**Background**

A rental firm places machines in office towers, where couriers hand food over in the lobby and staff wait upstairs. It needs an indoor delivery robot with two lockable compartments that takes orders to any floor by lift. Units change sites often, get pushed, kicked and spilt on, and see a technician only now and then.

**Goals**

- Carry two separate orders of up to 10 kg each. Each compartment takes a meal box 200 mm wide, 150 deep and 150 high.
- Travel at 1.2 m/s and work 8 hours on a charge.
- Fully loaded, cross lift gaps of 30 mm, steps of 8 mm and ramps of 1 in 12.
- Stop short of a stair edge.
- Open a compartment within 4 s. A closing door may press a hand with 30 N at most.
- Keep half a litre of spilt drink inside the compartment.
- Keep orders locked without power, yet let staff free them.
- Let one technician swap the battery in 10 minutes.

**Constraints**

- Stay within 550 × 550 mm in plan, doors open or shut, and 1.1 m in height, so that people can share the lift.
- Weigh 65 kg at most when empty, so that two people can load it into a van.
- Standing empty, resist a steady push of a fifth of its weight at 0.9 m.
- Carry an emergency stop with a switch to IEC 60947-5-1. One failed contact must not defeat it.
- Use the existing wall docks: two level contacts, 130 and 155 mm above the floor, giving 29.2 V at 6 A.
- 600 units a year, at a build cost of 5,000 euros or less.
- The maker builds service machines. Its moulding press takes pieces up to 450 mm across, and assembly is by hand with ordinary tools.

# The design

**What a loaded robot asks for**

I budget 55 kg empty, so 75 kg or 740 N loaded. A 1 in 12 ramp pulls back with 61 N. Speeding up at 0.5 m/s² adds 38 N and rolling about 15 N. On 165 mm wheels that is 114 N × 0.0825 m / 2 = 4.7 Nm each. At 60 W on average, 8 hours take 480 Wh.

**Two orders inside a lift-sized footprint**

1. *The bays are stacked.* The liners are 282 mm wide, so side by side each bay would get about 140 mm, too little for the 200 mm box. Stacking raises the load, so the battery, the wheel motors and a 6 mm steel plate sit at the bottom.

2. *Curved doors slide round inside the shell.* A hinged door over a 282 mm opening would swing about that far out, well past 550 mm. A slatted shutter stays inside, but its joints and grooves hold spilt food. Each leaf hangs by three acetal rollers in a curved track under the deck above, and turns 110 degrees. Two shoes behind the jambs guide its foot, so the sill has no track.

3. *A worm gearmotor drives a rack moulded into each leaf.* The ratios are 20.5 below and 15.2 above. At 39 degrees/s a door opens in 2.8 s. The motor's 0.25 Nm on a 10 mm pitch radius gives 25 N, and its board reverses at 14 N. A clutch under a soft disc spring is set for 0.2 Nm, or 20 N. With lining friction anywhere from 0.3 to 0.4, it slips between 20 × 0.3/0.4 = 15 N and 20 × 0.4/0.3 = 27 N; set for 0.45 Nm, it would let 45 N through. It also lets a hand slide an unlocked door without forcing the worm. The lower door is driven at its foot and the upper at its head, because the middle deck has the lower bay and its door right below it, and only 10 mm under the floor above it, too little for a gearbox 21.5 mm deep.

4. *Springs throw the lock bolts and solenoids draw them.* A shut door therefore stays locked without power. A cord behind the rear cover draws both bolts.

5. *Each floor is a basin 40 mm deep, with no hole or joint in it.* At 10 mm, the smaller one would hold only 0.27 litres beside a meal box, and a climb would tip part of that over the lip at the door. Steep sides leave the box a flat floor. Wall and ceiling are one moulding, welded to the land round the basin.

**Keeping the tyres down in a lift gap**

6. *Each drive wheel shares a rocker with a front caster.* Fixed wheels and casters would leave a tyre hanging over a dip. Tyres on springs alone would need 242 N between them to pass on the brakes' 121 N at friction 0.5. That takes 45 % of an empty robot's weight off the casters that steady it. The rocker's pin stands 88 mm ahead of the axle, and the trailing caster touches the floor 34 mm ahead of the pin. So the tyre takes 34/122 = 28 % of the pin's load, plus 31 N from a spring and the wheel's own 36 N. The tyres carry about a third of the loaded robot, and their load grows with the payload.

7. *The rocker is 22 mm of milled 6061*, since it needs bored seats and a close axle slot. With the whole robot on one tyre, the nose buffer, 36 mm from the pin, takes 740 × 88/36 = 1.8 kN and the pin 2.5 kN. The tyre stands 49 mm outboard, which adds 36 Nm of twist, so one shear plane of the 12 mm pin takes 2.25 kN, or 20 MPa.

8. *The brakes set the speed.* Two 5 Nm brakes give 121 N, or 1.6 m/s². With good grip the robot stops from 1.2 m/s in 0.45 m, plus 0.14 m for a lag of 0.12 s. Two cliff sensors see the floor 0.9 m ahead of the casters. Down a 1 in 12 ramp the same sum gives 1.04 m, so on slopes over 2 degrees it drives at 0.6 m/s.

**A tower that comes apart with hex keys**

9. *Laser-cut plates stand on hexagon posts and slot profiles.* A welded frame would need jigs, and a bent one could not be repaired on site. The middle deck is steel, as it overhangs its uprights under a full bay and carries the lower door. The top deck and the uprights are aluminium, to keep weight down and low.

10. *Size and detail decide how each cover is made.* The white panels are 860 mm or more tall, so they are thermoformed ABS, whose cheap one-sided tools also help to hold the build cost. Top cover, liners and leaves, at most 375 mm across, fit the 450 mm press and need bosses, pegs or teeth, so they are moulded.

**Stop, supply and dock**

11. *Two stop relays sit in series, and so do two brake relays.* One of each hangs on each contact of the button, so either contact cuts the drives and drops the brakes. The safety board tests each channel at every start.

12. *A 25.6 V, 20 Ah pack holds 512 Wh.* The dock bars sit on a pad sleeved over a frame post, so docking pushes on the frame. Diodes keep the bars dead away from the dock.

13. *One cable trunk rises behind the bays*, clear of the doors. The wheel leads hang in slack loops, and the leads to the top cover allow 150 mm of lift.

**Bought parts**

Hub motors with encoder and brake, casters, dampers, door gearmotors, locks, battery, wheel controller, computer, touchscreen, one lidar, two depth cameras, and the cliff, ultrasonic and bumper sensors.

**Making**

- Plates: laser cut, mostly tapped and coated. Threads in the plate replace loose nuts.
- Brackets, battery box and tray: 2 mm sheet, cut and folded.
- Large covers and bay floors: thermoformed and routed, with even walls and no bosses.
- Mouldings: drafted walls, ribs mostly about 2 mm thick.
- Rockers and pivot blocks: milled, with reamed bores.
- Tracks: aluminium profile, rolled to radius.
- Posts, sleeves and clutch hubs: turned from bar.

**Assembly and service**

1. Fit posts, battery box, wheel units and casters to the bottom plate, then close it with the cover plate.
2. Add lidar, controller, power board and computer.
3. Stack each bay: floor and liner, then the deck above with its door hanging from it.
4. Fit skirts, white panels and top cover.
5. Slide in the battery and fit the rear cover last.

For a battery swap, two screws free the rear cover, which drops off its pegs. Two more, driven from below, free the battery stop.

**Check against the brief**

- Payload, 10 kg a bay: to be tested, above all on the middle deck's overhang.
- Meal box: met. The openings are 184 and 238 mm high, and the smaller floor is flat for about 165 mm of depth at 200 mm width.
- Speed: met on level floors, 1.2 m/s at 139 rpm; slopes over 2 degrees hold it to 0.6 m/s.
- Running time: missed once the pack has aged. A new one gives 8.5 h by calculation, to be tested. Below 480/512 = 94 % of its capacity it falls short, so a larger, heavier pack must be sized for its aged state, and the base must make room for it, as rockers, cover plate and leads hem in this one.
- Gap, step and ramp: to be tested. The smallest caster, 60 mm, sinks 4 mm into a 30 mm gap, and the ramp asks 4.7 of the motor's 5 Nm. The step needs a run-up; at a crawl the robot may stall.
- Stair edge: 0.59 m against 0.9 m of warning. To be tested, because braking takes load off the tyres: at friction 0.5 they slip, and the stop grows to an estimated 0.7 m. Backing isn't covered: the rear sensors see an edge only 76 mm ahead of the casters, and 0.3 m/s already takes 64 mm, so a speed limit must be set.
- Door time: met, 2.9 s with the bolt.
- Door force: met by calculation. Reversal is set at 14 N, and the clutch alone allows 27 N at most. To be tested, also for whether the door's own friction stays well below 14 N.
- Spill: missed in a hard stop. Beside a meal box, the smaller basin takes 0.26 litres for each 10 mm of depth, so half a litre stands 10 × 0.5/0.26 = 19 mm deep on the level. A 1 in 12 climb, with the lip 135 mm behind the basin's middle, adds 135/12 = 11 mm at the lip, and speeding up at 0.5 m/s² adds 135 × 0.5/9.8 = 7 mm. That makes 37 of the 40 mm. But a brake stop while backing adds 135 × 1.6/9.8 = 22 mm to the 19, and 41 mm runs over the lip. The basins must get deeper, then be tested, as the drink also sloshes.
- Kicks and spills from outside: not shown. The 3 mm skirts need a kick test, and the button well a drain and a sealed speaker, as its speaker holes lie above the electronics.
- Locking and release without power: met, though the cord is reached only with the rear cover's two screws out. Staff need a hex key for that; whether they will have one, the buyer has yet to say.
- Battery swap: four screws. To be timed, since two are awkward to reach.
- Size: met as drawn, 488 × 470 × 1,000 mm over the bumper. The doors add nothing, but the wider stance must still fit.
- Mass: 55 kg estimated, to be weighed. Together, all changes still to be made may add 5 kg at most, as the motors' 5 Nm take 75 × 5/4.7 = 80 kg up the ramp.
- Push at 0.9 m: missed. A fifth of the weight is 108 N, but with the rear casters swung inward it tips backward at about 540 × 0.11/0.9 = 66 N. A push from behind lifts its tail even sooner: the body's weight holds it down with 33 Nm about the rockers' pins, 0.79 m below the hand, so 42 N will do. With so small a footprint it must not be leaned on. The wheels must stand wider, with every tipping line over 0.9 m / 5 = 0.18 m from the centre of gravity, and the rockers need a lock that holds while it stands. Whether 550 mm is enough has to be worked out.
- Emergency stop: two channels as asked, to be tested with a welded contact. The switch must be ordered to IEC 60947-5-1, which its entry doesn't name yet.
- Dock: the bars lie at 130 and 155 mm as asked. To be tested, as the bumper stands 17 mm ahead of them and the dock's contacts must reach past it, and to see whether 29.2 V, less the diodes' drop, still fills the pack.
- Cost: not costed; quotes for 600 a year must show whether it keeps to 5,000 euros. Hub motors, thermoformed covers, flat plates, a single lidar and racks moulded into the doors serve it.

One more weak spot: the bumper's thin ends feel a foot, but not what meets the shell higher up. A second safety edge, on the same stop, must cross the front shell at a height still to be worked out. Nor can 17 mm of bumper take up a 0.59 m stop, so a safe speed near people must be found before release.

The model that follows doesn't have the larger pack, deeper basins, well drain, sealed speaker, wider stance, rocker lock and upper safety edge yet, and all of them hold up its release. Without the last three, people could get hurt.

design.py (build123d, millimetres) builds the pieces and their assembly, and ends with product, the parts list, where each made piece names the folder of its shop programs. Its other words: bodies: what moves as one, the first standing still; joins: how the copies of a body hold; joints: a tree, each at 0 in the pose drawn; stops: copies that meet at the end of a range; loops: pins that close a linkage; couples: gears, screws, belts and cables; rolls: how it runs on the floor; springs: their two ends; cables: drawn only; order: each copy with the way it comes from, and how far; show: about six seconds of the product at work; along: threaded on before the wire is fixed; carries: the load of its use; yearly: how many are made in a year; spec: the ratings, loads, sizes and flows of such a product; drives: what moves each axis; tools: tool points with their payload. Part 1 of 4:

FILE: design.py
"""Indoor delivery robot with two lit bays."""

from functools import cache
from math import asin, atan2, cos, degrees, dist, hypot, pi, radians, sin, sqrt, tan

from build123d import *


# ---- Skin: a tucked-in foot, a short cylinder, a long blend and a cone. Insets count from the white shell's outside.
SHELL_R = 235
TUCK_Z, TUCK_R = 130, 260
KNEE_Z, KNEE_R = 183, 2500
LEAN = 5
SHELL_WALL, WALL = 4, 3
SKIRT_INSET = 7
SKIRT_INSIDE = SKIRT_INSET + WALL
SEAM, TRIM_PLAY, EDGE_BREAK, BOND_LINE = 1, 0.1, 0.25, 0.3
THIN_WALL, RIB_T, ROOT_R = 2.5, 2, 0.8  # of the small mouldings
LEAST_DRAFT, DRAFT, SHUT_OFF = 0.6, 1, 3.5  # degrees: on ribs and in bores, on walls, and where steel shuts on steel
GASKET_T = 1  # the screen's tape
GROUND_GAP, APRON_TOP = 30, 360
SHELL_FOOT, SHELL_TOP, SHELL_SLOPE = 78, 939, 7
TOP_EDGE = Pos(0, 0, SHELL_TOP) * Rot(0, -SHELL_SLOPE, 0)
SHOULDER_X, SHOULDER_R, SHOULDER_ANGLE = -1.5, 176.5, 17  # the bevelled shoulder along the white panels' top edge
PANEL_EDGE = [(-126, SHELL_TOP - 126 * tan(radians(SHELL_SLOPE)), 25), (-164, 270, 2000), (-156, SHELL_FOOT, 80)]  # x, z, corner radius
SLOT_X, SLOT_Z, SLOT_H, WINDOW_CORNER = 26, 239, 104, 5
RECESS_R, RECESS_H = 195, 44
SWITCH_Z, JACK_Z, SWITCH_FACE = 210, 188, 230.5
SWITCH_LANDS = [(0, 175, 10), (14, 215, 2), (-14, 215, 2)]  # y, z, diameter; they set the bond line behind the switch plate
BUTTON_HOLE, BUTTON_KEY, JACK_HOLE = 22.3, (24.1, 3.2), 8.2  # panel hole and its keyway to IEC 60947-5-1; M8 bush
SONAR_Z, SONAR_AZIMUTH, SONAR_D = 315, 28, 14
SKIRT_SCREW_Z, APRON_FEET = 100, (133, 227)
SKIRT_FEET, SKIRT_TOP, SKIRT_NOTCH = (-47, 0, 47), 151, (120, 36)
CHIN_X, CHIN_R = 28, 196.5  # the skirt runs straight down in front, round the casters and behind the bumper
APRON_SCREW_Z, APRON_HEADS, SIDE_FEET = 322, (110, 250), (122, 238)  # the side skirts' screws, behind the white panels
APRON_HALF, APRON_EAR, EAR_CORNER = 157, (135.5, 110), 4.5  # the apron passes between the white panels; its ears (x, z) take its two screws
APRON_PEGS, PEG_R, PEG_D, PEG_L, PEG_W = (160, 200), 192, 6, 6, 16
HOOK_NECK, HOOK_HOLE, HOOK_PLAY = 8, 25, 2  # a panel hangs by its lugs; the hooks only hold it in, and float
HOOK_BASE, HOOK_TONGUE = (24, 22, 4), (11, 10, 2)
HOOK_DROP = (HOOK_HOLE - HOOK_NECK) / 2 - HOOK_PLAY
HOOK_Z = SKIRT_TOP + HOOK_PLAY + HOOK_NECK / 2
SIDE_HOOKS = [(side * azimuth, z) for side in (1, -1) for azimuth, z in ((100, HOOK_Z), (124, HOOK_Z), (124, 315))]
FRONT_HOOKS, PANEL_WAY = (-70, -25, 25, 70), 112
LUGS, LUG_R, LUG_T, LUG_W = (95, 108, -95, -108, -70, 70), 149, 4, 20
SEAM_TAB = (26, 36, 3)
FLOAT_HOLE, WIDE_WASHER = 6, (12, 1)  # lugs and bosses may lie 1 off their screws, under captive washers to ISO 10673
WINDOWS, WINDOW_W, WINDOW_R, PANE_T = ((503, 70), (833, 26)), 66, 12, 2  # depth cameras' windows (z, height)
BAR_ZS, BAR_T, BAR_H, BAR_SPAN, BAR_SCREW, BAR_STUD = (130, 155), 3, 10, 24, 9.5, 5  # charging bars
BAR_R = SHELL_R - BAR_T
CONTACT_Z, CONTACT_PAD, CONTACT_FACE, CONTACT_BACK = sum(BAR_ZS) / 2, (114, 46, 8), 233.5, 229.5
CONTACT_FOOT, CONTACT_PITCH, CONTACT_RIBS, TERMINAL_WINDOW = (21, 42, 4), 31, 13, (11, 16, 2)
FRONT_SONAR, SENSOR_BAR_R, SENSOR_WINDOW = 24, 224, 20
SENSOR_BAR_SPAN, SENSOR_BAR_SCREWS = 55, (192, (-18, 18))
SONAR_TAB, SONAR_HOLE, CUP_BACK, CUP_W, CUP_DEPTH = 22, 14.25, 198, 38, 28
LOOK_AZIMUTH, LOOK_R, LOOK_Z, LOOK_DOWN = 13, 212, 322, 21  # the front cliff sensors see the floor 900 ahead of the casters
BUMPER_Z, BUMPER, BUMPER_SPAN, BUMPER_LEAD, BUMPER_HOLE = 44, (28, 22), 68, 8, 10  # it stands 13 to 17 proud of the shell and switches in 3
STRIP_T, STRIP_END = 5, 4  # its flat ends run on under the shell, past both tyres to the side seams

# ---- Top: a round rim on a slope, blended into a flat desk that slopes further.
CAP_R, CAP_H, CAP_SLOPE, DESK_SLOPE = 174, 51.5, 6, 6
CAP_BLENDS = [(-170, -146), (172, 122)]  # on the desk, door side and front: where the wall would meet it, where its flat ends
CAP_AT = Pos(-2, 0, 918.5) * Rot(0, -CAP_SLOPE, 0)
DESK = Pos(0, 0, CAP_H) * Rot(0, -DESK_SLOPE, 0)
SCREEN_X, SCREEN_HOLE, SCREEN_GLASS = -42, (102, 168), (114, 180, 10)
WELL_X, WELL, WELL_DEPTH, WELL_PITCH = 62, (150, 56), 14, 47
CAP_POSTS, CAP_BOSS_D = [(-125, 0), (0, 103), (0, -103), (102, 0)], 9

# ---- Chassis and tower
BOTTOM_Z, BOTTOM_T, BOTTOM_R = 68, 6, 210
POST_FLATS, POST_L, END_THREAD = 13, 132, 15
POST_D = POST_FLATS / cos(pi / 6)
BOTTOM_TOP = BOTTOM_Z + BOTTOM_T
COVER_Z, COVER_T, COVER_R = BOTTOM_TOP + POST_L, 4, 195
COVER_TOP = COVER_Z + COVER_T
LOWER_Z = COVER_TOP + POST_L
MIDDLE_Z, TOP_Z, DECK_T = 598, 908, 4
LOWER_R, MIDDLE_R, TOP_R = 218, 197, 166
LOWER_TOP, MIDDLE_TOP, TOP_TOP = LOWER_Z + DECK_T, MIDDLE_Z + DECK_T, TOP_Z + DECK_T
BATTERY_POST, FRONT_POST = (108, 0), (181, 0)
BASE_POSTS = [(101, 155), (101, -155), (-105, 135), (-105, -135), BATTERY_POST, FRONT_POST]
DECK_POSTS = [(70, 85), (70, -85), (-20, 165), (-20, -165), (-143, 106), (-143, -106)]
PROFILE = 20
TRUNK_X, TRUNK = 132, (64, 20)
SHEET_T, BEND_R = 2, 2
FOOT_R, HEAD_R, BRACKET_PITCH = 200, 190, 14
SILL_H = 15  # both sills end this far above their decks: at the apron's lip, and on the band's ledge
BAND_SPAN, BAND_H, LEDGE_R = 104, 34, 186
BAND_BOSSES, BAND_BOSS_D = (191.5, (-38, 0, 38)), 8

# ---- Running gear. On each side a rocker shares the load between a drive wheel and a front caster
TRACK, WHEEL_D, TYRE_W = 340, 165, 45
AXLE_Z, AXLE_D, AXLE_FLATS, AXLE_END = WHEEL_D / 2, 16, 14, 108
AXLE_SLOT, SLOT_CORNER, BRAKE_D, BRAKE_L = AXLE_D + 0.2, 4.1, 78, 14
ROCKER_Y, ROCKER_W, ROCKER_CORNER = 121, 22, 6.5
TAIL_X, BELLY_X, NOSE_X = -62, 92, 147
STEM_LOW, BELLY_LOW, TAIL_LOW, ROCKER_TOP = -6.5, 12, 22.5, 43  # above the axle
STEM_W, CLAMP_PITCH, CLAMP_T = 46, 31, 8  # the clamp's screws are tightened to 6 Nm
PIVOT_X, PIVOT_Z, PIN_D, PIN_L, PIN_PRESS = 88, 110, 12, 45, 0.03  # the empty body's weight holds its tail down with 33 Nm about the pins
SLEEVE_D, SLEEVE_L, SLEEVE_BORE, SLEEVE_PRESS, SLEEVE_FLANGE = 16, 10, 12.1, 0.06, (20, 2)
BLOCK, BLOCK_FLOOR, BLOCK_GAP = (32, 46, 48), 17, ROCKER_W + 2 * SLEEVE_FLANGE[1] + 0.3
BLOCK_SCREWS, BLOCK_DOWELS, DOWEL_D, DOWEL_L = [(9, 8), (-9, -8)], [(9, -8), (-9, 8)], 5, 12
DOWEL_SLOT = (7, 5.1)  # a block's first dowel places it; the second only clocks it, in a slot along their line
FRONT_CASTER, FRONT_CASTER_D, FRONT_CASTER_Z = (140, 62), 75, 100
REAR_CASTER, REAR_CASTER_D = (-128, 78), 60
CASTER_PLATE, CASTER_HOLES, CASTER_PLATE_T, CASTER_W, CASTER_GAP, TRAIL = 60, 46, 2.5, 36, 16, 18
CASTER_WELL, CASTER_WELL_R = (146, 62), 54
ARM_X, ARM_T, ARM_SCREWS = 109, 8, (118, 138)
NOSE_LOW = FRONT_CASTER_Z + ARM_T - AXLE_Z
BUFFER_XS, BUFFER_D, BUFFER_H, BUFFER_STUD = (-49, 124), 20, 20, 10
SEAT_D, SEAT_T, SEAT_L, SPIGOT_D, SEAT_THREAD = 27, 3, 12, 19, 10
SEAT_Z = AXLE_Z + ROCKER_TOP
SPRING_L = COVER_Z - SEAT_Z - 2 * SEAT_T
SPRING_D, SPRING_WIRE, SPRING_COILS, SPRING_FREE = 25, 2.2, 8, 87  # adds 30 N over each axle; the tyres carry a third of the loaded robot, and more as they pull
DAMPER_FOOT, DAMPER_HEAD = (-52, 115), (-132, 193)  # x, z of its eyes, on the rocker's tail and under the cover plate
DAMPER_D, DAMPER_BORE, DAMPER_ROD, DAMPER_SHUT, DAMPER_STROKE = 15, 12, 6, 98, 25  # 3.5 of stroke is left at each buffer
DAMPER_L = dist(DAMPER_FOOT, DAMPER_HEAD)
EYE_D, EYE_W, EYE_PIN, EYE_SHOULDER, EYE_THREAD = 12, 9.6, 6, 10, 9.5  # shoulder screws to ISO 7379
DAMPER_Y = ROCKER_Y - (ROCKER_W + EYE_SHOULDER) / 2
ANCHOR, ANCHOR_PITCH = (30, 12, 20), 18

# ---- Doors. Each hangs by three rollers in a track under its bay's ceiling, and two shoes behind the jambs guide its foot
DOOR_SWING = 110
DOOR_OPEN = 180 + DOOR_SWING
TRACK_MIDDLE = 180 + DOOR_SWING / 2
LOWER_WAY, UPPER_WAY = 213, 194.5  # radii of the shoes
MIDDLE_WAY, TOP_WAY = 189, 160  # radii of the tracks
TRACK_W, TRACK_T, TRACK_SPAN = 16, 15, 222
TRACK_WEB, TRACK_WALL, TRACK_LIP, TRACK_SLOT = 3, 1.5, 2, 8.4
TRACK_SCREWS, TRACK_ENDS, DOOR_BUFFER_D, DOOR_BUFFER_STUD = (-88, -44, 8, 48, 84), (-99, 99), 8, 6
ROLLER_AZIMUTHS, ROLLER_D, ROLLER_L, ROLLER_FLANGE, ROLLER_SEAT, ROLLER_BORE = (-40, 0, 40), 8, 7.8, (12, 2.4), 4.4, 4.2
END_SWITCH = ROLLER_AZIMUTHS[-1] + DOOR_SWING / 2
HEAD_GAP, FOOT_GAP, FOOT_INSET = 1.5, 2.5, 0.5
FLANGE_W, FLANGE_T, SLIDE_DRAFT, SOFT_EDGE_W = 10, 4, 0.4, 6
SHOE, SHOE_LIP, SHOE_SLOT, SHOE_LEAD_IN, SHOE_EARS = (10, 16, 1), 8.5, (-1.5, 3), (0.7, 4), (-4, 26, 7)  # ears: x, pitch, width
MODULE, PRESSURE_ANGLE, PINION_TEETH, PINION_AZIMUTH = 1, 20, 20, TRACK_MIDDLE
PITCH_INSET, TOOTH_TIP, TOOTH_GAP, TOOTH_ROOT = 8, 0.9, 1.82, 0.55
RACK_SPAN, RACK_H, RACK_T, RACK_DRAFT = 115, 8, 4.2, 0.3  # the toothed rib, and how far its teeth draw back over its height
HUB_D, HUB_L, PINION_FACE, PINION_BORE, PINION_LIFT, SHAFT_D, SHAFT_SEAT, SET_SCREW_Z = 14, 14, 12, 8, 1, 6, 12, 6
HUB_RISE = 15  # the lower pinion's longer hub lifts it, so that its rack clears the broad sill
DISC_SPRING, DISC_FREE, DISC_SET = (12.5, 6.2, 0.3), 0.6, 0.43  # softer than DIN 2093 C12.5, pressing with 50 N
LINING_T, LINING_WEAR, PRESSURE_T = 1.5, 0.5, 2
PRESSURE_Z = HUB_L + PINION_FACE + 2 * LINING_T
JOURNAL_D, JOURNAL_END = PINION_BORE - 0.05, PRESSURE_Z - LINING_WEAR
STUD_D, STUD_FLAT, STUD_END = 6, 2.2, 39
LOCK_AZIMUTH, LOCK_CASE, LOCK_NOSE, LOCK_EARS = 129, (46, 20, 18), 5, (-24, 28, 2)  # ears: x, pitch, thickness
BOLT_D, BOLT_THROW, BOLT_PLAY, BOLT_NOTCH = 5, 10, 1.6, 9
BOLT_TIP = DECK_T + TRACK_T + BOLT_THROW - 0.5  # 7 deep in the lower leaf's foot, and right through the upper leaf's flange
MOTOR_OUTER, MOTOR_INNER = [(9, 9), (9, -9)], [(-24, 9), (-24, -9)]
MOTOR_PLATE_T, GEARBOX_X, GEARBOX, EAR_PITCH = 4, -8, (44, 32, 5), 46
ROLLER_SHOULDER, ROLLER_SCREW_L = 8, 10.8
SENSOR_GAP, SENSOR_PITCH = 1.7, 0.5  # the upper end sensors are set this gap short of the roller screws, and locked
RACK_SENSORS, RACK_SENSOR_RISE = (207, (123, 330)), 25  # the lower ones look up at the rack, and the encoder counts on from its ends

# ---- Bays. Heights count from the deck, which the floor's foot clears. sill: radius, height and blend. jamb: radius and height along the liner's front edge,
# which runs down the sill and up beside the door. rack: its way and the height of its top. leaf_edge: x and height along the leaf's sides.
BAY_W, BAY_X = 282, -25
BASIN_DEPTH, BASIN_DRAFT, BASIN_CORNER, BASIN_LAND, LIP_W, FLOOR_BLEND = 40, 7, 30, 5, 10, 5  # sunk inside the wall; it holds half a litre beside a meal box, even up a ramp
LOWER_BAY = dict(deck=LOWER_TOP, ceiling=MIDDLE_Z, foot=1.1, lean=2,
                 sill=[(LOWER_R, 0, 0), (217.2, SILL_H, 3.5), (211, SILL_H, 3), (188, 53, 4)],
                 jamb=[(188.5, 53), (201.5, 31.5), (202.3, 43.5), (207.8, 43.5), (191.5, 229.5), (180, 229.5), (178.5, 252)],
                 track=MIDDLE_WAY, shoes=(LOWER_WAY, (LOCK_AZIMUTH, TRACK_MIDDLE)), rack=(LOWER_WAY, 41.5), leaf_edge=[(108, 0), (100, 236)],
                 uprights=(166, (-106, -35, 35, 106)), pillars=(163, (-20, 20)), beam=-100)
UPPER_BAY = dict(deck=MIDDLE_TOP, ceiling=TOP_Z, foot=2.2, lean=LEAN,
                 sill=[(185.5, 0, 0), (184.5, SILL_H, 4), (170, 53, 4)],
                 jamb=[(170.5, 53), (184.1, 17.5), (191.5, 17.5), (168.6, 279.5), (149, 279.5), (147.3, 306)],
                 track=TOP_WAY, shoes=(UPPER_WAY, (125, TRACK_MIDDLE)), rack=(TOP_WAY, 289.5), leaf_edge=[(102, 0), (92, 275), (80, 280), (79.5, 290)],
                 uprights=(139, (-45, -22, 22, 45)), pillars=(148, (-60, 60)), beam=-80)
BAYS = (LOWER_BAY, UPPER_BAY)
JAMB_X, JAMB_FLARE = -127, 25  # the lower bay's jambs are bevelled
SEAL_AZIMUTHS, SEAL_W, SEAL_GAP = (132, 228), 20, 0.8  # the dark strips between the jambs and the white panels
LINER_GAP, LINER_BLEND, LINER_PEGS, LINER_PEG_D = 0.5, 3, [(-35, 0), (60, 0)], 4.5  # under the deck above
BLISTER_D, ACCESS_D = 29, 14  # the upper liner bulges round its pinion, and lets the top cover's screws through
SILL_NOTCHES = [(126.5, 202, 40, 6.5), (TRACK_MIDDLE, 181, 28, 13), (330, 200, 14, 6.5)]  # azimuth, radius, width, corner: for shoes, pinion and sensors, behind the white panels
BEAM_H, BEAM_D, BEAM_FLANGE, BEAM_HOLES = 70, 6, 10, [(-70, 152), (-70, -152)]  # light beams, and the holes for the lower one's leads
PAD_X, PAD_D, PAD_T = -20, 180, 10  # fills the room under each basin
SHORT_LIFT = 25  # of the top cover's two short pillars
LAMP_X, LAMP_L, LAMP_LEAD, LAMP_WINDOW = -100, 150, 60, (25, 153, 2)

# ---- Electrics
BATTERY, BATTERY_PAD, PAD_SET = (244.4, 140, 122.4), (30, 60, 3), 2
BATTERY_X = BATTERY_POST[0] - POST_FLATS / 2 - PAD_SET - BATTERY[0] / 2
BATTERY_BACK, STOP_FOOT, STOP_H, STOP_SCREW, STOP_PITCH = BATTERY_X - BATTERY[0] / 2, 24, 40, -14, 50
BOX_L, BOX_SCREWS = 200, (140, 168)
LIDAR_X, LIDAR_D, LIDAR_PCD, MOUNT_T, MOUNT_SCREWS = 140, 77, 56, 4, [(85, 45), (85, -45)]
REAR_CLIFFS, CLIFF_R, CLIFF_CASE, CLIFF_PITCH = (168, -168), 190, (13, 18, 12), 26
CAMERA_XS, CAMERA_TILTS, CAMERA_DROP, CAMERA_PITCH = (184, 152), (40, 25), 45, 20  # the lower one sees the floor from 170 ahead of the shell
CONTROLLER_X, CONTROLLER_SCREWS = -37, (84, 140)
SMALL_GROMMET, LEAD_GROMMET = 14, 22  # their bores pass a three-way XH plug and an XT30
MOTOR_LEAD, HARNESS_HOLES = (-25, 87), [(-25, 91), (-25, -91), (-102, 98), (-102, -98)]
TRAY_X, TRAY_LIFT, TRAY_SCREWS, TRAY_W, TRAY_HALF = -35, 50, (80, 180), 100, 102
TRAY_Z = COVER_TOP + TRAY_LIFT
COMPUTER_SCREWS, FAN_Z, FAN_PITCH, FAN_T = (70, 90), 38, 50, 15
CONVERTER_AT, CONVERTER_PITCH = (65, 135), 84
ANTENNAS = [(78, 118), (100, 60), (78, -118)]
CONTROLLER_CASE, CONVERTER_CASE, COMPUTER_CASE, CAMERA_CASE = (97, 128, 33), (60, 72, 30), (96, 120, 42), (20, 60, 17)
SOCKET_Z, SOCKET_PITCH, SOCKET_H, SCREEN_T, SCREEN_SOCKET_Z = 20, 24, 2, 14, -9
BATTERY_SOCKETS = Pos(-BATTERY[0] / 2, -40, 60)
COMPUTER_SOCKETS = ("wheels", "power", "safety", "screen", "upper camera", "lower camera", "lidar")
SCREEN_SOCKETS = ("antenna 3", "speaker", "data", "antenna 2", "power", "antenna 1")
BUTTON_L, JACK_L, SONAR_L, SPEAKER_L, BEAM_L, END_SENSOR_L, RACK_SENSOR_L = 26, 14, 16, 16, 10, 15, 36  # behind their faces
MOTOR_CAN, MOTOR_L = Pos(-30, 0, -13) * Rot(0, -90, 0), 42
LIDAR_LEAD_Z = 225
NUT_H, SMALL_WASHER, WAVE_SET, TERMINAL_T, TERMINAL_END = 2.4, (7, 3.2, 0.5), 0.5, 0.8, Pos(0, -7, 11)
LOOP_X, LOOP_LOW, LOOP_HIGH, CLIP_X = -85, 127, 178, -57  # the wheel leads' slack loops
STANDOFF_L, BOARD_T, BOARD_EDGE = 12, 1.6, 4.5
POWER_BOARD, DOOR_BOARD, SAFETY_BOARD = (84, 160), (60, 90), (60, 110)
POWER_AT, POWER_PROP = Pos(-132, 0, COVER_Z + STANDOFF_L), Pos(7, 4)  # a fifth standoff takes the push on fuses and plugs
SAFETY_AT = Pos(60, 0, LOWER_TOP - STANDOFF_L) * Rot(180, 0, 0)
DOOR_BOARDS_AT = [Pos(55, -143, LOWER_TOP - STANDOFF_L) * Rot(180, 0, 0), Pos(-35, 25, TOP_Z + STANDOFF_L)]
# Keyed sockets. Those of the power board face up (x, y); the others face out of a long edge (side, y).
POWER_SOCKETS = {"battery": (-28, -66), "wheels": (-28, 64), "charge": (30, -67), "jack": (30, -42), "switch": (32, -29), "pack": (32, -18), "stop": (32, -5),
                 "safety": (32, 16.5), "lower door": (32, 40.5), "upper door": (32, 60), "converter": (14, 68), "release": (22, -5), "left brake": (22, 55), "right brake": (22, -29)}
HEAVY_SOCKETS, XT_H, XH_H, PLUG_DEPTH = ("battery", "wheels", "charge", "jack", "converter"), 10, 7, 6  # XT60 and XT30; the door motors' and the computer's are JST PH, the rest JST XH
DOOR_SOCKETS = {"motor": (-1, -24), "shut": (-1, -7), "lamp": (-1, 5), "sender": (-1, 16), "receiver": (-1, 28), "bus": (1, -22), "open": (1, 0), "lock": (1, 24)}
SAFETY_SOCKETS = {"sonar 3": (-1, -39), "bus": (-1, -17.5), "computer": (-1, 3), "cliff 2": (-1, 14.5), "cliff 3": (-1, 26), "sonar 4": (-1, 39),
                  "sonar 1": (1, -37), "cliff 1": (1, -22), "bumper": (1, -8), "cliff 4": (1, 22), "sonar 2": (1, 37)}

# ---- Screws, all with thread lock where they run in metal: coarse pitch, clearance hole, and each standard's head diameter, head height and key size
PITCH = {3: 0.5, 4: 0.7, 5: 0.8, 6: 1}
CLEAR = {3: 3.4, 4: 4.5, 5: 5.5, 6: 6.6}
HEADS = {"ISO4762": {4: (7, 4, 3), 5: (8.5, 5, 4), 6: (10, 6, 5)},
         "ISO7380": {3: (5.7, 1.65, 2), 4: (7.6, 2.2, 2.5), 5: (9.5, 2.75, 3), 6: (10.5, 3.3, 4)},
         "ISO10642": {3: (6.72, 1.86, 2)}}
SINK_D = HEADS["ISO10642"][3][0]
CLINCH_HOLE, CLINCH_H, SMALL_CLINCH_HOLE, LARGE_CLINCH_HOLE, STANDOFF_D = 5.4, 2, 4.2, 6.4, 4.2
INSERT_D, INSERT_L, SMALL_INSERT_D, SMALL_INSERT_L = 5, 6, 4, 4  # heat-set inserts M4 and M3

ON = (Align.CENTER, Align.CENTER, Align.MIN)
UNDER = (Align.CENTER, Align.CENTER, Align.MAX)
FLIP, OUTWARD = Rot(180, 0, 0), Rot(0, 90, 0)
CUT = Mode.SUBTRACT


# ---------------------------------------------------------------- Places and shared shapes

def polar(azimuth, radius):
    return radius * cos(radians(azimuth)), radius * sin(radians(azimuth))


def around(azimuth, radius=0, z=0):
    """A place on a circle about the body's axis, its x pointing outward."""
    return Rot(0, 0, azimuth) * Pos(radius, 0, z)


def ring(radius, azimuths, z=0):
    return [around(azimuth, radius, z) for azimuth in azimuths]


def corners(length, width):
    return [Pos(x * length / 2, y * width / 2) for x in (1, -1) for y in (1, -1)]


def pair(pitch):
    return [Pos(0, pitch / 2), Pos(0, -pitch / 2)]


def each(places, pattern, then=Location()):
    return [place * spot * then for place in places for spot in pattern]


def spots(points, z=0):
    return [Pos(x, y, z) for x, y in points]


def both_sides(x, y, z=0):
    return [Pos(x, y, z), Pos(x, -y, z)]


def plan(places):
    return [(place.position.X, place.position.Y) for place in places]


def board_holes(size):
    return corners(size[0] - 2 * BOARD_EDGE, size[1] - 2 * BOARD_EDGE)


def pinion_at(way):
    return around(PINION_AZIMUTH, way - PITCH_INSET - MODULE * PINION_TEETH / 2)


def door_ratio(way):
    return 2 * (way - PITCH_INSET) / MODULE / PINION_TEETH


def floor_z(bay):
    """Height of the lip, and of the land that the bay's wall stands on."""
    return bay["deck"] + bay["sill"][-1][1]


def skin(z, inset=0):
    """Radius of the skin at a height, and the degrees by which its normal points up."""
    centre, radius = (TUCK_Z, TUCK_R) if z < TUCK_Z else (min(z, KNEE_Z), KNEE_R)
    lean = min(asin((z - centre) / (radius - inset)), radians(LEAN))
    beyond = z - centre - (radius - inset) * sin(lean)
    return SHELL_R - radius + (radius - inset) * cos(lean) - beyond * tan(lean), degrees(lean)


def on_skin(azimuth, z, inset=0):
    """A place on the skin, its z along the outward normal."""
    radius, lean = skin(z, inset)
    return around(azimuth, radius, z) * Rot(0, 90 - lean, 0)


@cache
def hull(inset, low=10, high=1000):
    """All that lies inside the skin, between two heights."""
    with BuildPart() as body:
        with BuildSketch(meridian(180)):
            with BuildLine():
                tuck = CenterArc((SHELL_R - TUCK_R, TUCK_Z), TUCK_R - inset, -35, 35)
                Line(tuck @ 1, (SHELL_R - inset, KNEE_Z))
                knee = CenterArc((SHELL_R - KNEE_R, KNEE_Z), KNEE_R - inset, 0, LEAN)
                cone = PolarLine(knee @ 1, 700, 90 + LEAN)
                Polyline(cone @ 1, (0, (cone @ 1).Y), (0, (tuck @ 0).Y), tuck @ 0)
            make_face()
            with Locations((0, low)):
                Rectangle(2 * SHELL_R, high - low, align=Align.MIN, mode=Mode.INTERSECT)
        revolve(axis=Axis.Z)
    return body.part


def meridian(azimuth):
    """The upright plane through the body's axis, its x pointing outward at that azimuth."""
    return Plane((0, 0, 0), x_dir=(*polar(azimuth, 1), 0), z_dir=(*polar(azimuth - 90, 1), 0))


def half_section(*points, span=0):
    """Sketch of (radius, z) corners, to be revolved about z; over a span the result is centred on +x."""
    with BuildSketch(meridian(-span / 2)) as section:
        with BuildLine():
            Polyline(*points, close=True)
        make_face()
    return section.sketch


def blended(section, *corners):
    """The section in the xz plane, with the root radius in the corners named."""
    with BuildSketch(Plane.XZ) as rounded:
        add(Plane.XZ.to_local_coords(section))
        fillet([rounded.vertices().sort_by_distance((*corner, 0))[0] for corner in corners], ROOT_R)
    return rounded.sketch


def arc_section(inner, outer, low, high, span):
    return half_section((inner, low), (outer, low), (outer, high), (inner, high), span=span)


def drafted(outline, height, angle=DRAFT):
    """The outline drawn out along its normal, narrowing by the angle on its way."""
    plane = Plane(outline.faces()[0])
    with BuildPart() as body:
        extrude(outline, amount=height)
        draft(body.faces().filter_by(plane, reverse=True), plane, angle if height > 0 else -angle)
    return body.part


def slab(size, height, angle=DRAFT):
    """A drafted block with round corners, standing on z = 0 or hanging from it."""
    with BuildSketch() as outline:
        RectangleRounded(*size)
    return drafted(outline.sketch, height, angle)


def frustum(radius, low, high, angle=DRAFT):
    """A round body that has the radius at its low end and narrows upward by the angle."""
    with BuildPart() as body, Locations(around(180, 0, low)):
        Cone(radius, radius - (high - low) * tan(radians(angle)), high - low, align=ON)
    return body.part


def drilled_depth(d, depth):
    return depth + 2.5 * PITCH[d]


@cache
def tapped(d, depth):
    """A blind tapped hole that runs down from z = 0, with its tap drill and point."""
    core, deep = (d - PITCH[d]) / 2, drilled_depth(d, depth)
    with BuildPart() as hole:
        revolve(half_section((0, 0), (d / 2, 0), (d / 2, -depth), (core, -depth), (core, -deep), (0, -deep - 0.6 * core)), Axis.Z)
    return hole.part


@cache
def sunk_hole():
    """Seat of a countersunk M3 screw in a curved wall."""
    with BuildPart() as hole:
        revolve(half_section((0, 1), (SINK_D / 2 + 1, 1), (CLEAR[3] / 2, (CLEAR[3] - SINK_D) / 2), (CLEAR[3] / 2, -10), (0, -10)), Axis.Z)
    return hole.part


def bent_section(path, plane=Plane.XZ):
    """Edge view of bent sheet whose middle runs along the path."""
    with BuildSketch(plane) as section:
        with BuildLine():
            FilletPolyline(*path, radius=BEND_R + SHEET_T / 2)
        trace(line_width=SHEET_T)
    return section.sketch


# ---------------------------------------------------------------- Covers

def under_shoulder():
    """All that lies under the white panels' top edge and its bevel."""
    depth = SHELL_TOP + 50
    with BuildPart() as body, Locations(TOP_EDGE * Pos(SHOULDER_X, 0) * around(180)):
        Cone(SHOULDER_R + depth * tan(radians(SHOULDER_ANGLE)), SHOULDER_R, depth, align=UNDER)
    return body.part


def sensor_windows():
    return [on_skin(side * azimuth, SONAR_Z) for azimuth in (FRONT_SONAR, LOOK_AZIMUTH) for side in (1, -1)]


def contact_window():
    """Clears the contact pad while the shell is dropped onto its hooks"""
    width, height, corner = CONTACT_PAD
    with BuildSketch(Plane.YZ) as window, Locations((0, CONTACT_Z - HOOK_DROP / 2)):
        RectangleRounded(width + 2 * HOOK_PLAY, height + 2 * HOOK_PLAY + HOOK_DROP, corner + HOOK_PLAY)
    return window.sketch


def camera_window(z, height):
    with BuildSketch(Plane.YZ) as window, Locations((0, z)):
        RectangleRounded(WINDOW_W, height, WINDOW_R)
    return window.sketch


def make_front_shell():
    with BuildPart() as shell:
        add(hull(0, SHELL_FOOT, 980))
        add(hull(SHELL_WALL), mode=CUT)
        split(bisect_by=Plane.YZ.offset(SEAM / 2))
        add(under_shoulder(), mode=Mode.INTERSECT)
        with BuildSketch(Plane.XZ), Locations((SLOT_X + SHELL_R, SLOT_Z)):
            RectangleRounded(2 * SHELL_R, SLOT_H, WINDOW_CORNER)
        extrude(amount=SHELL_R + 10, both=True, mode=CUT)
        for window in WINDOWS:
            extrude(camera_window(*window), amount=SHELL_R, mode=CUT)
        extrude(contact_window(), amount=SHELL_R + 10, mode=CUT)
        with Locations(sensor_windows()):
            Cylinder(SENSOR_WINDOW / 2, 20, mode=CUT)
    return shell.part


def panel_outline():
    """The side panel as seen along the wheel axle."""
    with BuildSketch(Plane.XZ) as outline:
        Polygon((-SEAM / 2, SHELL_FOOT), (-SEAM / 2, SHELL_TOP), *[(x, z) for x, z, _ in PANEL_EDGE], align=None)
        for x, z, radius in sorted(PANEL_EDGE, key=lambda corner: corner[2]):
            fillet(outline.vertices().sort_by_distance((x, z, 0))[0], radius)
    return outline.sketch


def make_right_panel():
    with BuildPart() as panel:
        add(hull(0, 60, 980))
        add(hull(SHELL_WALL), mode=CUT)
        extrude(panel_outline(), amount=SHELL_R + 10, mode=Mode.INTERSECT)
        add(under_shoulder(), mode=Mode.INTERSECT)
    return panel.part


def make_left_panel():
    with BuildPart() as panel:
        mirror(make_right_panel(), about=Plane.XZ)
    return panel.part


def apron_holes():
    """Place and diameter of each hole in the apron, which is drawn facing +x."""
    level = [(around(0, SHELL_R - SKIRT_INSET, z) * OUTWARD, d) for z, d in ((SWITCH_Z, BUTTON_HOLE), (JACK_Z, JACK_HOLE))]
    rows = [((180 - SONAR_AZIMUTH, 180 + SONAR_AZIMUTH), SONAR_Z, SONAR_D), (APRON_FEET, SKIRT_SCREW_Z, CLEAR[4])]
    return level + [(on_skin(azimuth - 180, z, SKIRT_INSET), d) for azimuths, z, d in rows for azimuth in azimuths]


def apron_reliefs():
    """What is cut away above the ears, so that the apron clears the white panels."""
    with BuildSketch(Plane.YZ) as reliefs, Locations([(side * (APRON_HALF + 20), APRON_EAR[1]) for side in (1, -1)]):
        RectangleRounded(40, APRON_TOP - APRON_EAR[1] + 20, EAR_CORNER, align=(Align.CENTER, Align.MIN))
    return reliefs.sketch


def make_apron():
    """The service cover for the pack, its plug and all fuses: with its two screws out it drops off its pegs and comes away alone."""
    with BuildPart() as apron:
        add(hull(SKIRT_INSET, GROUND_GAP, APRON_TOP))
        add(hull(SKIRT_INSIDE), mode=CUT)
        split(bisect_by=Plane.YZ.offset(APRON_EAR[0]))
        extrude(apron_reliefs(), amount=SHELL_R, mode=CUT)
        for place, d in apron_holes():
            with Locations(place):
                Cylinder(d / 2, 20, mode=CUT)
    return apron.part


def side_skirt_holes(side):
    rows = [(APRON_HEADS[0], APRON_SCREW_Z, CLEAR[4]), (SIDE_FEET[0], SKIRT_SCREW_Z, CLEAR[4]), *[(azimuth, z + HOOK_DROP, HOOK_HOLE) for azimuth, z in SIDE_HOOKS[:3]]]
    return [(on_skin(side * azimuth, z, SKIRT_INSET), d) for azimuth, z, d in rows]


def ear_notch():
    with BuildSketch(Plane.XZ) as notch, Locations((SEAM - APRON_EAR[0], APRON_EAR[1] + 3 * SEAM)):
        RectangleRounded(40, APRON_EAR[1] - GROUND_GAP + 15, EAR_CORNER, align=Align.MAX)
    return notch.sketch


def side_skirt_outline():
    """As seen along the wheel axle; it takes the feather off the edge beside the apron."""
    return section(hull(SKIRT_INSET + WALL / 2, GROUND_GAP, APRON_TOP), Plane.ZX.offset(APRON_HALF + SEAM), mode=Mode.PRIVATE)


def make_left_skirt():
    """Stays on the frame and takes the white panel's hooks."""
    with BuildPart() as skirt:
        add(hull(SKIRT_INSET, GROUND_GAP, APRON_TOP))
        add(hull(SKIRT_INSIDE), mode=CUT)
        split(bisect_by=Plane.YZ.offset(-SEAM / 2), keep=Keep.BOTTOM)
        extrude(side_skirt_outline(), amount=SHELL_R, dir=(0, 1, 0), mode=Mode.INTERSECT)
        extrude(ear_notch(), amount=-SHELL_R, mode=CUT)
        for place, d in side_skirt_holes(1):
            with Locations(place):
                Cylinder(d / 2, 20, mode=CUT)
    return skirt.part


def make_right_skirt():
    with BuildPart() as skirt:
        mirror(make_left_skirt(), about=Plane.XZ)
    return skirt.part


PEG_UNDERSIDE = [(-6, -3.5), (25.5, -3.5), (26.7, -22), (40, -22)]


def make_apron_peg():
    """Solvent welded inside the apron; its pin goes up into the lower deck"""
    (back, arm), root, (pad, low), (front, _) = PEG_UNDERSIDE
    with BuildPart() as rib:
        extrude(half_section((PEG_D / 2, arm + 1), (pad, low + 2), (pad, arm + 1)), amount=RIB_T, both=True)
        add(slab((2 * front, RIB_T, 0.5), low, LEAST_DRAFT), mode=Mode.INTERSECT)
    with BuildPart() as peg:
        extrude(blended(half_section(*PEG_UNDERSIDE, (front, arm + WALL), (back, arm + WALL)), root), amount=PEG_W, both=True)
        add(Pos(0, 0, low) * slab((2 * front, PEG_W, 1), -low), mode=Mode.INTERSECT)
        add(Pos(-PEG_R, 0, -LOWER_Z) * hull(SKIRT_INSIDE), mode=Mode.INTERSECT)
        add([rib.part, frustum(PEG_D / 2, arm + WALL, PEG_L)])
        chamfer(peg.edges().sort_by(Axis.Z)[-1], 1.2)
        add(frustum(1.25, arm, PEG_L - THIN_WALL), mode=CUT)
    return peg.part


BUMPER_PORT = Pos(CHIN_X, 0) * around(BUMPER_LEAD, CHIN_R, BUMPER_Z) * OUTWARD


def skirt_holes():
    return [(on_skin(azimuth, SKIRT_SCREW_Z, SKIRT_INSET), CLEAR[4]) for azimuth in SKIRT_FEET] + [(BUMPER_PORT, BUMPER_HOLE)]


def skirt_body(inset, low=0, high=SKIRT_TOP + 50):
    with BuildPart() as body:
        add(hull(SKIRT_INSET + inset, low, high))
        with Locations(Pos(CHIN_X, 0, low) * around(180)):
            Cylinder(CHIN_R - inset, min(high, TUCK_Z) - low, align=ON)
    return body.part


def make_front_skirt():
    with BuildPart() as skirt:
        add(skirt_body(0, GROUND_GAP, SKIRT_TOP))
        add(skirt_body(WALL), mode=CUT)
        split(bisect_by=Plane.YZ.offset(SEAM / 2))
        with BuildSketch(Plane.YZ), Locations((0, SKIRT_TOP)):  # room for the contact pad
            RectangleRounded(SKIRT_NOTCH[0], 2 * SKIRT_NOTCH[1], 8)
        extrude(amount=SHELL_R, mode=CUT)
        for place, d in skirt_holes():
            with Locations(place):
                Cylinder(d / 2, 20, mode=CUT)
    return skirt.part


@cache
def dome(inset):
    """The top's body, lofted through circles that turn from the rim's plane into the desk's; it runs on below the rim."""
    sides = []
    for side, (corner_x, flat_x) in zip((-1, 1), CAP_BLENDS):
        rim = Vector(side * CAP_R, 0, 0)
        corner, flat = ((DESK * Pos(x, 0, 0)).position for x in (corner_x, flat_x))
        rise, run, points = corner - rim, flat - corner, []
        for turn in map(radians, range(-10, 91, 10)):
            along = (rise * cos(turn) + run * max(sin(turn), 0)).normalized()
            points.append(rim + rise * sin(turn) + run * (1 - cos(max(turn, 0))) + Vector(-along.Z, 0, along.X) * side * inset)
        sides.append(points)
    with BuildPart() as body:
        for back, front in zip(*sides):
            across = front - back
            with BuildSketch(Plane((back + front) / 2, x_dir=across, z_dir=(-across.Z, 0, across.X))):
                Circle(across.length / 2)
        loft()
    return body.part


def upright_at(place, depth):
    """A level place that lies so deep under a place on the sloping desk."""
    return Pos((place * Pos(0, 0, -depth)).position)


def well_room(outset):
    """The button well: its walls stand upright for the mould, and its floor slopes with the desk."""
    with BuildSketch() as outline:
        SlotOverall(WELL[0] + 2 * outset, WELL[1] + 2 * outset, rotation=90)
    with BuildPart() as room:
        add(upright_at(BUTTON_WELL, WELL_DEPTH) * Pos(0, 0, -WELL_DEPTH) * drafted(outline.sketch, 3 * WELL_DEPTH, -DRAFT))
        split(bisect_by=Plane(BUTTON_WELL).offset(-WELL_DEPTH - outset))
        fillet(room.faces().filter_by(Plane(BUTTON_WELL)).edges(), WALL / 2 + outset)
        split(bisect_by=Plane(BUTTON_WELL).offset(1 - outset), keep=Keep.BOTTOM)
    return room.part


def button_well():
    """Holds the stop button, whose head stands proud of the desk through its stroke, the sunk button that lifts the brakes, and the speaker"""
    stop, release, grille = (upright_at(place, WALL / 2) for place in (STOP_BUTTON, RELEASE_BUTTON, GRILLE))
    with BuildPart() as well:
        add(well_room(WALL))
        add(well_room(0), mode=CUT)
        with Locations(stop, release):
            Hole(BUTTON_HOLE / 2)
        with Locations(stop):
            Box(BUTTON_KEY[0] - BUTTON_HOLE / 2, BUTTON_KEY[1], 4 * WALL, align=(Align.MIN, Align.CENTER, Align.CENTER), mode=CUT)
        with Locations(grille), GridLocations(5, 5, 5, 5):
            Hole(1.25)
    return well.part


def cover_bosses():
    """Cored up to the desk, with a seat for an insert"""
    with BuildPart() as bosses:
        with Locations(CAP_BOSSES):
            add(frustum(CAP_BOSS_D / 2, 0, CAP_H, -LEAST_DRAFT))
            add(frustum(CLEAR[4] / 2, 0, CAP_H, LEAST_DRAFT), mode=CUT)
            Cylinder(INSERT_D / 2, INSERT_L + 1, align=ON, mode=CUT)
        split(bisect_by=Plane(CAP_AT * DESK).offset(-WALL / 2), keep=Keep.BOTTOM)
    return bosses.part


def make_top_cover():
    """One moulding with its well and bosses, drawn where it stands."""
    window = upright_at(SCREEN, WALL / 2) * Pos(0, 0, -15) * slab((SCREEN_HOLE[0] - 0.5, SCREEN_HOLE[1] + 0.5, WINDOW_CORNER), 30)
    with BuildPart() as cover:
        add(CAP_AT * dome(0))
        add(CAP_AT * dome(WALL), mode=CUT)
        split(bisect_by=Plane(CAP_AT))
        add([window, well_room(0)], mode=CUT)
        add([button_well(), cover_bosses()])
        under, desk = cover.faces().filter_by(Plane(BUTTON_WELL)).sort_by(BUTTON_WELL.z_axis).filter_by(lambda face: face.inner_wires())[-2:]
        roots = under.inner_wires().sort_by(SortBy.LENGTH)[:-1]
        fillet(roots.edges() + desk.inner_wires().sort_by(SortBy.LENGTH)[0].edges(), WALL / 2)
    return cover.part


def make_screen_tape():
    """Foam tape that bonds the screen's glass to the desk"""
    with BuildPart() as tape:
        with BuildSketch():
            RectangleRounded(*SCREEN_GLASS)
            RectangleRounded(*SCREEN_HOLE, WINDOW_CORNER, mode=CUT)
        extrude(amount=GASKET_T)
    return tape.part


def band_body(inset):
    """All that lies inside the band and under its ledge; z counts from the middle deck's top."""
    low = SILL_H - BAND_H
    with BuildPart() as body:
        add(frustum(skin(MIDDLE_TOP + low, SKIRT_INSET + inset)[0], low, SILL_H - inset, LEAN))
        fillet(body.edges().filter_by(GeomType.CIRCLE).sort_by(Axis.Z)[-1], ROOT_R + THIN_WALL - inset)
    return body.part


def make_band():
    """Covers the middle deck's edge and the lower door's track."""
    low = SILL_H - BAND_H
    with BuildSketch(Plane.XY.offset(low)) as wedge:
        Polygon((0, 0), polar(-BAND_SPAN / 2, 2 * SHELL_R), polar(BAND_SPAN / 2, 2 * SHELL_R), align=None)
    with BuildPart() as band:
        add(band_body(0))
        add([band_body(THIN_WALL), frustum(LEDGE_R, SILL_H - THIN_WALL, SILL_H, -SHUT_OFF)], mode=CUT)
        add(drafted(wedge.sketch, BAND_H), mode=Mode.INTERSECT)
        with Locations(ring(*BAND_BOSSES)):
            add(frustum(BAND_BOSS_D / 2, 0, SILL_H - THIN_WALL, -LEAST_DRAFT))
            add(frustum(CLEAR[3] / 2, 0, SILL_H - THIN_WALL, LEAST_DRAFT), mode=CUT)
            Cylinder(SMALL_INSERT_D / 2, SMALL_INSERT_L + 1, align=ON, mode=CUT)
    return band.part


def make_switch_plate():
    with BuildPart() as lands:
        with BuildSketch(Plane.YZ.offset(SWITCH_FACE - 1)):
            for y, z, d in SWITCH_LANDS:
                with Locations((y, z)):
                    Circle(d / 2)
        extrude(amount=-WALL)
        add(hull(SKIRT_INSET - TRIM_PLAY), mode=CUT)
    with BuildPart() as plate:
        with BuildSketch(Plane.YZ.offset(SWITCH_FACE)), Locations((0, (SWITCH_Z + JACK_Z) / 2)):
            SlotOverall(64, 34, rotation=90)
        extrude(amount=-10)
        fillet(plate.faces().sort_by(Axis.X)[-1].edges(), 1.5)
        add(hull(SKIRT_INSET - BOND_LINE), mode=CUT)
        add(lands.part)
        for place, d in apron_holes()[:2]:
            with Locations(place):
                Cylinder(d / 2, 20, mode=CUT)
    return plate.part


def hook_window():
    """The room under the tongue, which the mould reaches through the base."""
    length, width, _ = HOOK_TONGUE
    with BuildPart() as window:
        add(Pos(WALL + (length - 1.5) / 2, 0, -SKIRT_INSIDE - 0.5) * slab((length - 1.5, width + 4, 1), SKIRT_INSIDE, -SHUT_OFF))
        fillet(window.faces().sort_by(Axis.Z)[0].edges(), ROOT_R)
    return window.part


def make_shell_hook():
    """Its tongue, along x, drops behind the black skirt. Hooks, lugs and tabs are solvent welded in one jig that takes the white panel by its trimmed edges"""
    with BuildPart() as hook:
        with Locations((HOOK_TONGUE[0] / 2, 0, -SHELL_WALL - THIN_WALL)):
            add(slab(HOOK_BASE, SHELL_WALL))
            add(slab(HOOK_TONGUE, SHELL_WALL - SKIRT_INSIDE - 0.5))
        fillet(hook.faces().filter_by(Plane.XY).sort_by(Axis.Z)[1].inner_wires()[0].edges(), ROOT_R)
        add(hook_window(), mode=CUT)
        add(on_skin(0, HOOK_Z).inverse() * hull(SHELL_WALL), mode=Mode.INTERSECT)
    return hook.part


LUG_UNDERSIDE = [(-7, 0), (18.2, 0), (18.5, -3.5), (25.8, -3.5), (27, -18), (40, -18)]  # it steps down past the deck's edge, under the top cover's rim


def make_shell_lug():
    """Solvent welded inside a white panel and screwed to the top deck"""
    (back, _), heel, (step, arm), root, _, (front, low) = LUG_UNDERSIDE
    top = [(front, arm + THIN_WALL), (step + WALL, arm + THIN_WALL), (step + 2, LUG_T), (back + 0.1, LUG_T)]
    with BuildPart() as lug:
        extrude(blended(half_section(*LUG_UNDERSIDE, *top), heel, root, top[1]), amount=LUG_W, both=True)
        add(Pos(0, 0, low) * slab((2 * front, LUG_W, 1), LUG_T - low), mode=Mode.INTERSECT)
        add(Pos(-LUG_R, 0, -TOP_TOP) * hull(SHELL_WALL), mode=Mode.INTERSECT)
        Hole(FLOAT_HOLE / 2)
    return lug.part


def make_seam_tab():
    """Solvent welded inside a side panel; its ribs bear on the middle deck, and it backs the front shell's edge"""
    height, width, _ = SEAM_TAB
    outside = Pos(skin(MIDDLE_Z)[0], 0) * OUTWARD
    with BuildPart() as tab:
        add(outside * slab(SEAM_TAB, -12))
        add(Pos(0, 0, -MIDDLE_Z) * hull(SHELL_WALL + THIN_WALL), mode=CUT)
        with Locations(outside), GridLocations(0, width / 3, 1, 3):
            add(slab((height - 4, RIB_T, 0.5), -12))
        fillet([edge for wire in tab.faces().filter_by(GeomType.CONE).sort_by(SortBy.AREA)[-1].inner_wires() for edge in wire.edges()], ROOT_R)
        add(Pos(0, 0, -MIDDLE_Z) * hull(SHELL_WALL), mode=Mode.INTERSECT)
        Cylinder(MIDDLE_R + 0.3, height, rotation=(0, 0, 180), mode=CUT)
    return tab.part


def make_camera_pane(z, height):
    with BuildPart() as pane:
        add(hull(SHELL_WALL, z - height / 2 - 7, z + height / 2 + 7))
        add(hull(SHELL_WALL + PANE_T), mode=CUT)
        split(bisect_by=Plane.YZ.offset(skin(z, SHELL_WALL)[0] - 12))
        Box(2 * SHELL_R, WINDOW_W + 14, 2000, mode=Mode.INTERSECT)
    return pane.part


def dish_rim(side):
    return skin(SLOT_Z + side * SLOT_H / 2, SHELL_WALL + 0.5)[0]


def dish(side, inset):
    """Body of the lidar recess's floor (side -1) or roof (side 1), drawn with its flat on top at z = 0."""
    depth = (SLOT_H - RECESS_H) / 2
    flare = (dish_rim(side) - RECESS_R) * 2
    with BuildPart() as body:
        with BuildSketch(Plane.YZ) as section:
            Polygon((-RECESS_R - flare, -2 * depth), (RECESS_R + flare, -2 * depth), (RECESS_R, 0), (-RECESS_R, 0), align=None)
            fillet(section.vertices().group_by(Axis.Y)[-1], 15)
            if inset:
                offset(amount=-inset)
            split(bisect_by=Plane.YZ)
        revolve(axis=Axis.Z)
    return body.part


def recess_holes(side):
    with BuildSketch() as holes:
        with Locations(DECK_POSTS[:2]):
            Circle(POST_D / 2 + 1)
        with Locations(MOUNT_SCREWS):
            Circle(CLEAR[4] / 2 if side < 0 else 5)  # the roof lets screw and driver through
        if side < 0:
            with Locations((LIDAR_X, 0)):
                Circle(LIDAR_D / 2 + 1.5)
    return holes.sketch


def make_recess_dish(side):
    with BuildPart() as tray:
        add(dish(side, 0))
        add(dish(side, WALL), mode=CUT)
        Cylinder(dish_rim(side) - EDGE_BREAK, SLOT_H - RECESS_H, rotation=(0, 0, 180), mode=Mode.INTERSECT)
        split(bisect_by=Plane.YZ.offset(SLOT_X + TRIM_PLAY))
        extrude(recess_holes(side), amount=-2 * WALL, mode=CUT)
    return tray.part

def make_recess_wall():
    low, high = (skin(SLOT_Z + z, SHELL_WALL + 2.2)[0] for z in (-SLOT_H / 2, SLOT_H / 2))
    waist, edge = RECESS_H / 2 + WALL, SLOT_H / 2 + 2
    with BuildPart() as wall:
        with BuildSketch():
            Polygon((0, -waist), (RECESS_R, -waist), (RECESS_R, -waist - 10), (low - 10, -edge), (low, -edge), (high, edge), (high - 10, edge), (RECESS_R - 8, waist), (0, waist), align=None)
            mirror(about=Plane.YZ)
            with Locations((0, LIDAR_LEAD_Z - SLOT_Z)):  # the lidar's lead
                Circle(5, mode=CUT)
        extrude(amount=WALL)
    return wall.part


BARS = [Pos(0, 0, BAR_ZS[0]), Pos(0, 0, BAR_ZS[1]) * FLIP]


def bar_screws():
    """Two hold the bar; the third clamps its terminal, metal on metal."""
    return each(ring(BAR_R + BAR_T, (BAR_SCREW, -BAR_SCREW, BAR_STUD)), [OUTWARD])


TERMINALS = each(BARS, bar_screws()[2:], Pos(0, 0, -BAR_T) * FLIP * Rot(0, 0, -90))
CONTACT_LOW, CONTACT_HIGH = CONTACT_Z - CONTACT_PAD[1] / 2, CONTACT_Z + CONTACT_PAD[1] / 2
CONTACT_UNDERSIDE = [(FRONT_POST[0], BOTTOM_TOP), (FRONT_POST[0] + CONTACT_FOOT[0] / 2, BOTTOM_TOP), (FRONT_POST[0] + CONTACT_FOOT[0] / 2 + 0.5, BOTTOM_TOP + 6),
                     (CONTACT_BACK - 14, CONTACT_LOW + WALL), (CONTACT_BACK + 1, CONTACT_LOW + WALL)]  # its two ribs rise over the skirt's bracket


def behind_contact_pad():
    below = CONTACT_LOW - GROUND_GAP
    return frustum(CONTACT_BACK - below * tan(radians(LEAST_DRAFT)), GROUND_GAP, COVER_Z, -LEAST_DRAFT)


def contact_sleeve(outset):
    """The post's hexagon, with the outset at the top and widening toward the foot."""
    with BuildSketch(Plane.XY.offset(CONTACT_HIGH - 1)) as hexagon, Locations(FRONT_POST):
        RegularPolygon(POST_FLATS / 2 + outset, 6, major_radius=False, rotation=30)
    return drafted(hexagon.sketch, BOTTOM_TOP - CONTACT_HIGH + 1, -LEAST_DRAFT)


def contact_pad_moulding():
    """Sleeved on the front post, so that the dock pushes on the frame and the shell carries no lead"""
    height, width, corner = CONTACT_PAD[1], CONTACT_PAD[0], CONTACT_PAD[2]
    with BuildPart() as seats:
        with Locations([(SHELL_R, 0, z) for z in BAR_ZS]):
            Box(20, 2 * polar(BAR_SPAN / 2, SHELL_R)[1] + 0.6, BAR_H + 0.6)
        Cylinder(BAR_R, 400, rotation=(0, 0, 180), mode=CUT)
    with BuildPart() as ribs:
        with Locations((CONTACT_BACK, 0, BOTTOM_TOP)), Locations(pair(CONTACT_RIBS)):
            add(slab((width, 3.6, 1.5), CONTACT_HIGH - BOTTOM_TOP - 1, LEAST_DRAFT))
        extrude(half_section(*CONTACT_UNDERSIDE, (CONTACT_BACK + 1, COVER_Z), (FRONT_POST[0], COVER_Z)), amount=width, both=True, mode=Mode.INTERSECT)
    with BuildPart() as pad:
        add(Pos(SHELL_R - 15, 0, CONTACT_Z) * OUTWARD * slab((height, width, corner), 15))
        Cylinder(CONTACT_FACE, 400, rotation=(0, 0, 180), mode=Mode.INTERSECT)
        add([behind_contact_pad(), seats.part], mode=CUT)
        with BuildSketch(Plane.YZ), Locations([(place.position.Y, place.position.Z) for place in each(TERMINALS, [Pos(0, -2.5)])]):
            RectangleRounded(*TERMINAL_WINDOW)
        extrude(amount=SHELL_R, mode=CUT)
        add([ribs.part, contact_sleeve(0.2 + THIN_WALL)])
        roots = pad.edges().filter_by(lambda edge: edge.bounding_box().size.Z > height / 2 and edge.is_interior)
        fillet(roots, THIN_WALL / 2)
        add(Pos(*FRONT_POST, BOTTOM_TOP) * slab((*CONTACT_FOOT[:2], 6), CONTACT_FOOT[2]))
        add(contact_sleeve(0.2), mode=CUT)
        with Locations(CONTACT_SCREWS):
            Hole(CLEAR[4] / 2, CONTACT_FOOT[2])
    return pad.part


def make_contact_pad():
    with BuildPart() as pad:
        add(contact_pad_moulding())
        with Locations(BAR_HOLES[:4]):
            Cylinder(CLEAR[3] / 2, 20, mode=CUT)
    return pad.part


FRONT_SONARS = each(ring(SENSOR_BAR_R, (FRONT_SONAR, -FRONT_SONAR), SONAR_Z), [OUTWARD])
LOOKOUTS = each(ring(LOOK_R, (LOOK_AZIMUTH, -LOOK_AZIMUTH), LOOK_Z), [Rot(0, 90 + LOOK_DOWN, 0)])


def sensor_cup(inset, front_inset):
    """A pocket that hangs from the sensor bar; its sloping front takes a cliff sensor."""
    with BuildPart() as cup:
        add(Pos(CUP_BACK + CUP_W / 2, 0, LOWER_Z) * slab((CUP_W - 2 * inset, CUP_W - 2 * inset, 4 - inset), inset - CUP_DEPTH))
        front = Plane(around(-LOOK_AZIMUTH) * LOOKOUTS[0]).offset(-front_inset)
        split(bisect_by=front, keep=Keep.BOTTOM)
        fillet((cup.faces().filter_by(front) + cup.faces().sort_by(Axis.Z)[:1]).edges().filter_by_position(Axis.Z, 0, LOWER_Z - 1), THIN_WALL / 2)
    return cup.part


def sensor_bar_moulding():
    """Hangs under the lower deck; its sonars and cliff sensors look out through holes in the shell"""
    drop = LOWER_Z - SONAR_Z
    root = WALL + (2 * drop - SONAR_D - 2) * tan(radians(LEAST_DRAFT))  # a tab is one wall thick at the top of its sonar's flange
    with BuildPart() as bar:
        revolve(arc_section(SENSOR_BAR_SCREWS[0] - 6, SENSOR_BAR_R + 0.5, LOWER_Z - WALL, LOWER_Z, SENSOR_BAR_SPAN), Axis.Z, SENSOR_BAR_SPAN)
        with Locations(ring(0, (LOOK_AZIMUTH, -LOOK_AZIMUTH))):
            add(sensor_cup(0, 0))
            add(sensor_cup(THIN_WALL, SMALL_INSERT_L), mode=CUT)
        fillet(bar.faces().sort_by(SortBy.AREA)[-2].inner_wires().edges(), THIN_WALL / 2)
        with Locations(ring(SENSOR_BAR_R - WALL / 2, (FRONT_SONAR, -FRONT_SONAR), LOWER_Z)):
            add(slab((root, SONAR_TAB, 1), -drop - SONAR_TAB / 2, LEAST_DRAFT))
        with Locations(SENSOR_BAR_HOLES):
            Hole(CLEAR[4] / 2, WALL)
    return bar.part


def make_sensor_bar():
    with BuildPart() as bar:
        add(sensor_bar_moulding())
        with Locations(FRONT_SONARS):
            Cylinder(SONAR_HOLE / 2, 10, mode=CUT)
        with Locations(LOOKOUTS), Locations(pair(CLIFF_PITCH)):
            Cylinder(SMALL_INSERT_D / 2, SMALL_INSERT_L, align=UNDER, mode=CUT)
    return bar.part


def make_charging_bar():
    with BuildPart() as bar:
        revolve(arc_section(BAR_R, BAR_R + BAR_T, -BAR_H / 2, BAR_H / 2, BAR_SPAN), Axis.Z, BAR_SPAN)
        with Locations(bar_screws()):
            add(sunk_hole(), mode=CUT)
    return bar.part


# ---------------------------------------------------------------- Chassis

def make_bottom_plate():
    outboard = (Align.CENTER, Align.MIN)
    with BuildSketch() as openings:
        for width, y in ((WHEEL_D + 15, (TRACK - TYRE_W) / 2 - 3), (BRAKE_D + 12, ROCKER_Y + 9), (STEM_W + 18, AXLE_END - 30)):
            with Locations((0, y)):
                RectangleRounded(width, 100, 6, align=outboard)
        with Locations(CASTER_WELL):
            Circle(CASTER_WELL_R)
            Rectangle(60, 100, rotation=-degrees(atan2(*CASTER_WELL)), align=outboard)
        mirror(about=Plane.XZ)
    with BuildPart() as plate:
        with BuildSketch():
            Circle(BOTTOM_R)
            add(openings.sketch, mode=CUT)
            with Locations(BASE_POSTS + plan(PIVOT_SCREWS)):
                Circle(CLEAR[6] / 2, mode=CUT)
            with Locations((LIDAR_X + LIDAR_PCD / 2, 0)):  # a long driver reaches the lidar's screws through here and the casters' wells
                Circle(CLEAR[6] / 2, mode=CUT)
            for d, points in (*BOTTOM_TAPS.items(), (DOWEL_D, plan(DOWELS[::2])), (CLEAR[5], plan(STOP_NUTS))):
                with Locations(points):
                    Circle(d / 2, mode=CUT)
            with Locations(plan(DOWELS[1::2])):
                SlotOverall(*DOWEL_SLOT, rotation=degrees(atan2(BLOCK_DOWELS[0][1], BLOCK_DOWELS[0][0])), mode=CUT)
        extrude(amount=BOTTOM_T)
    return plate.part
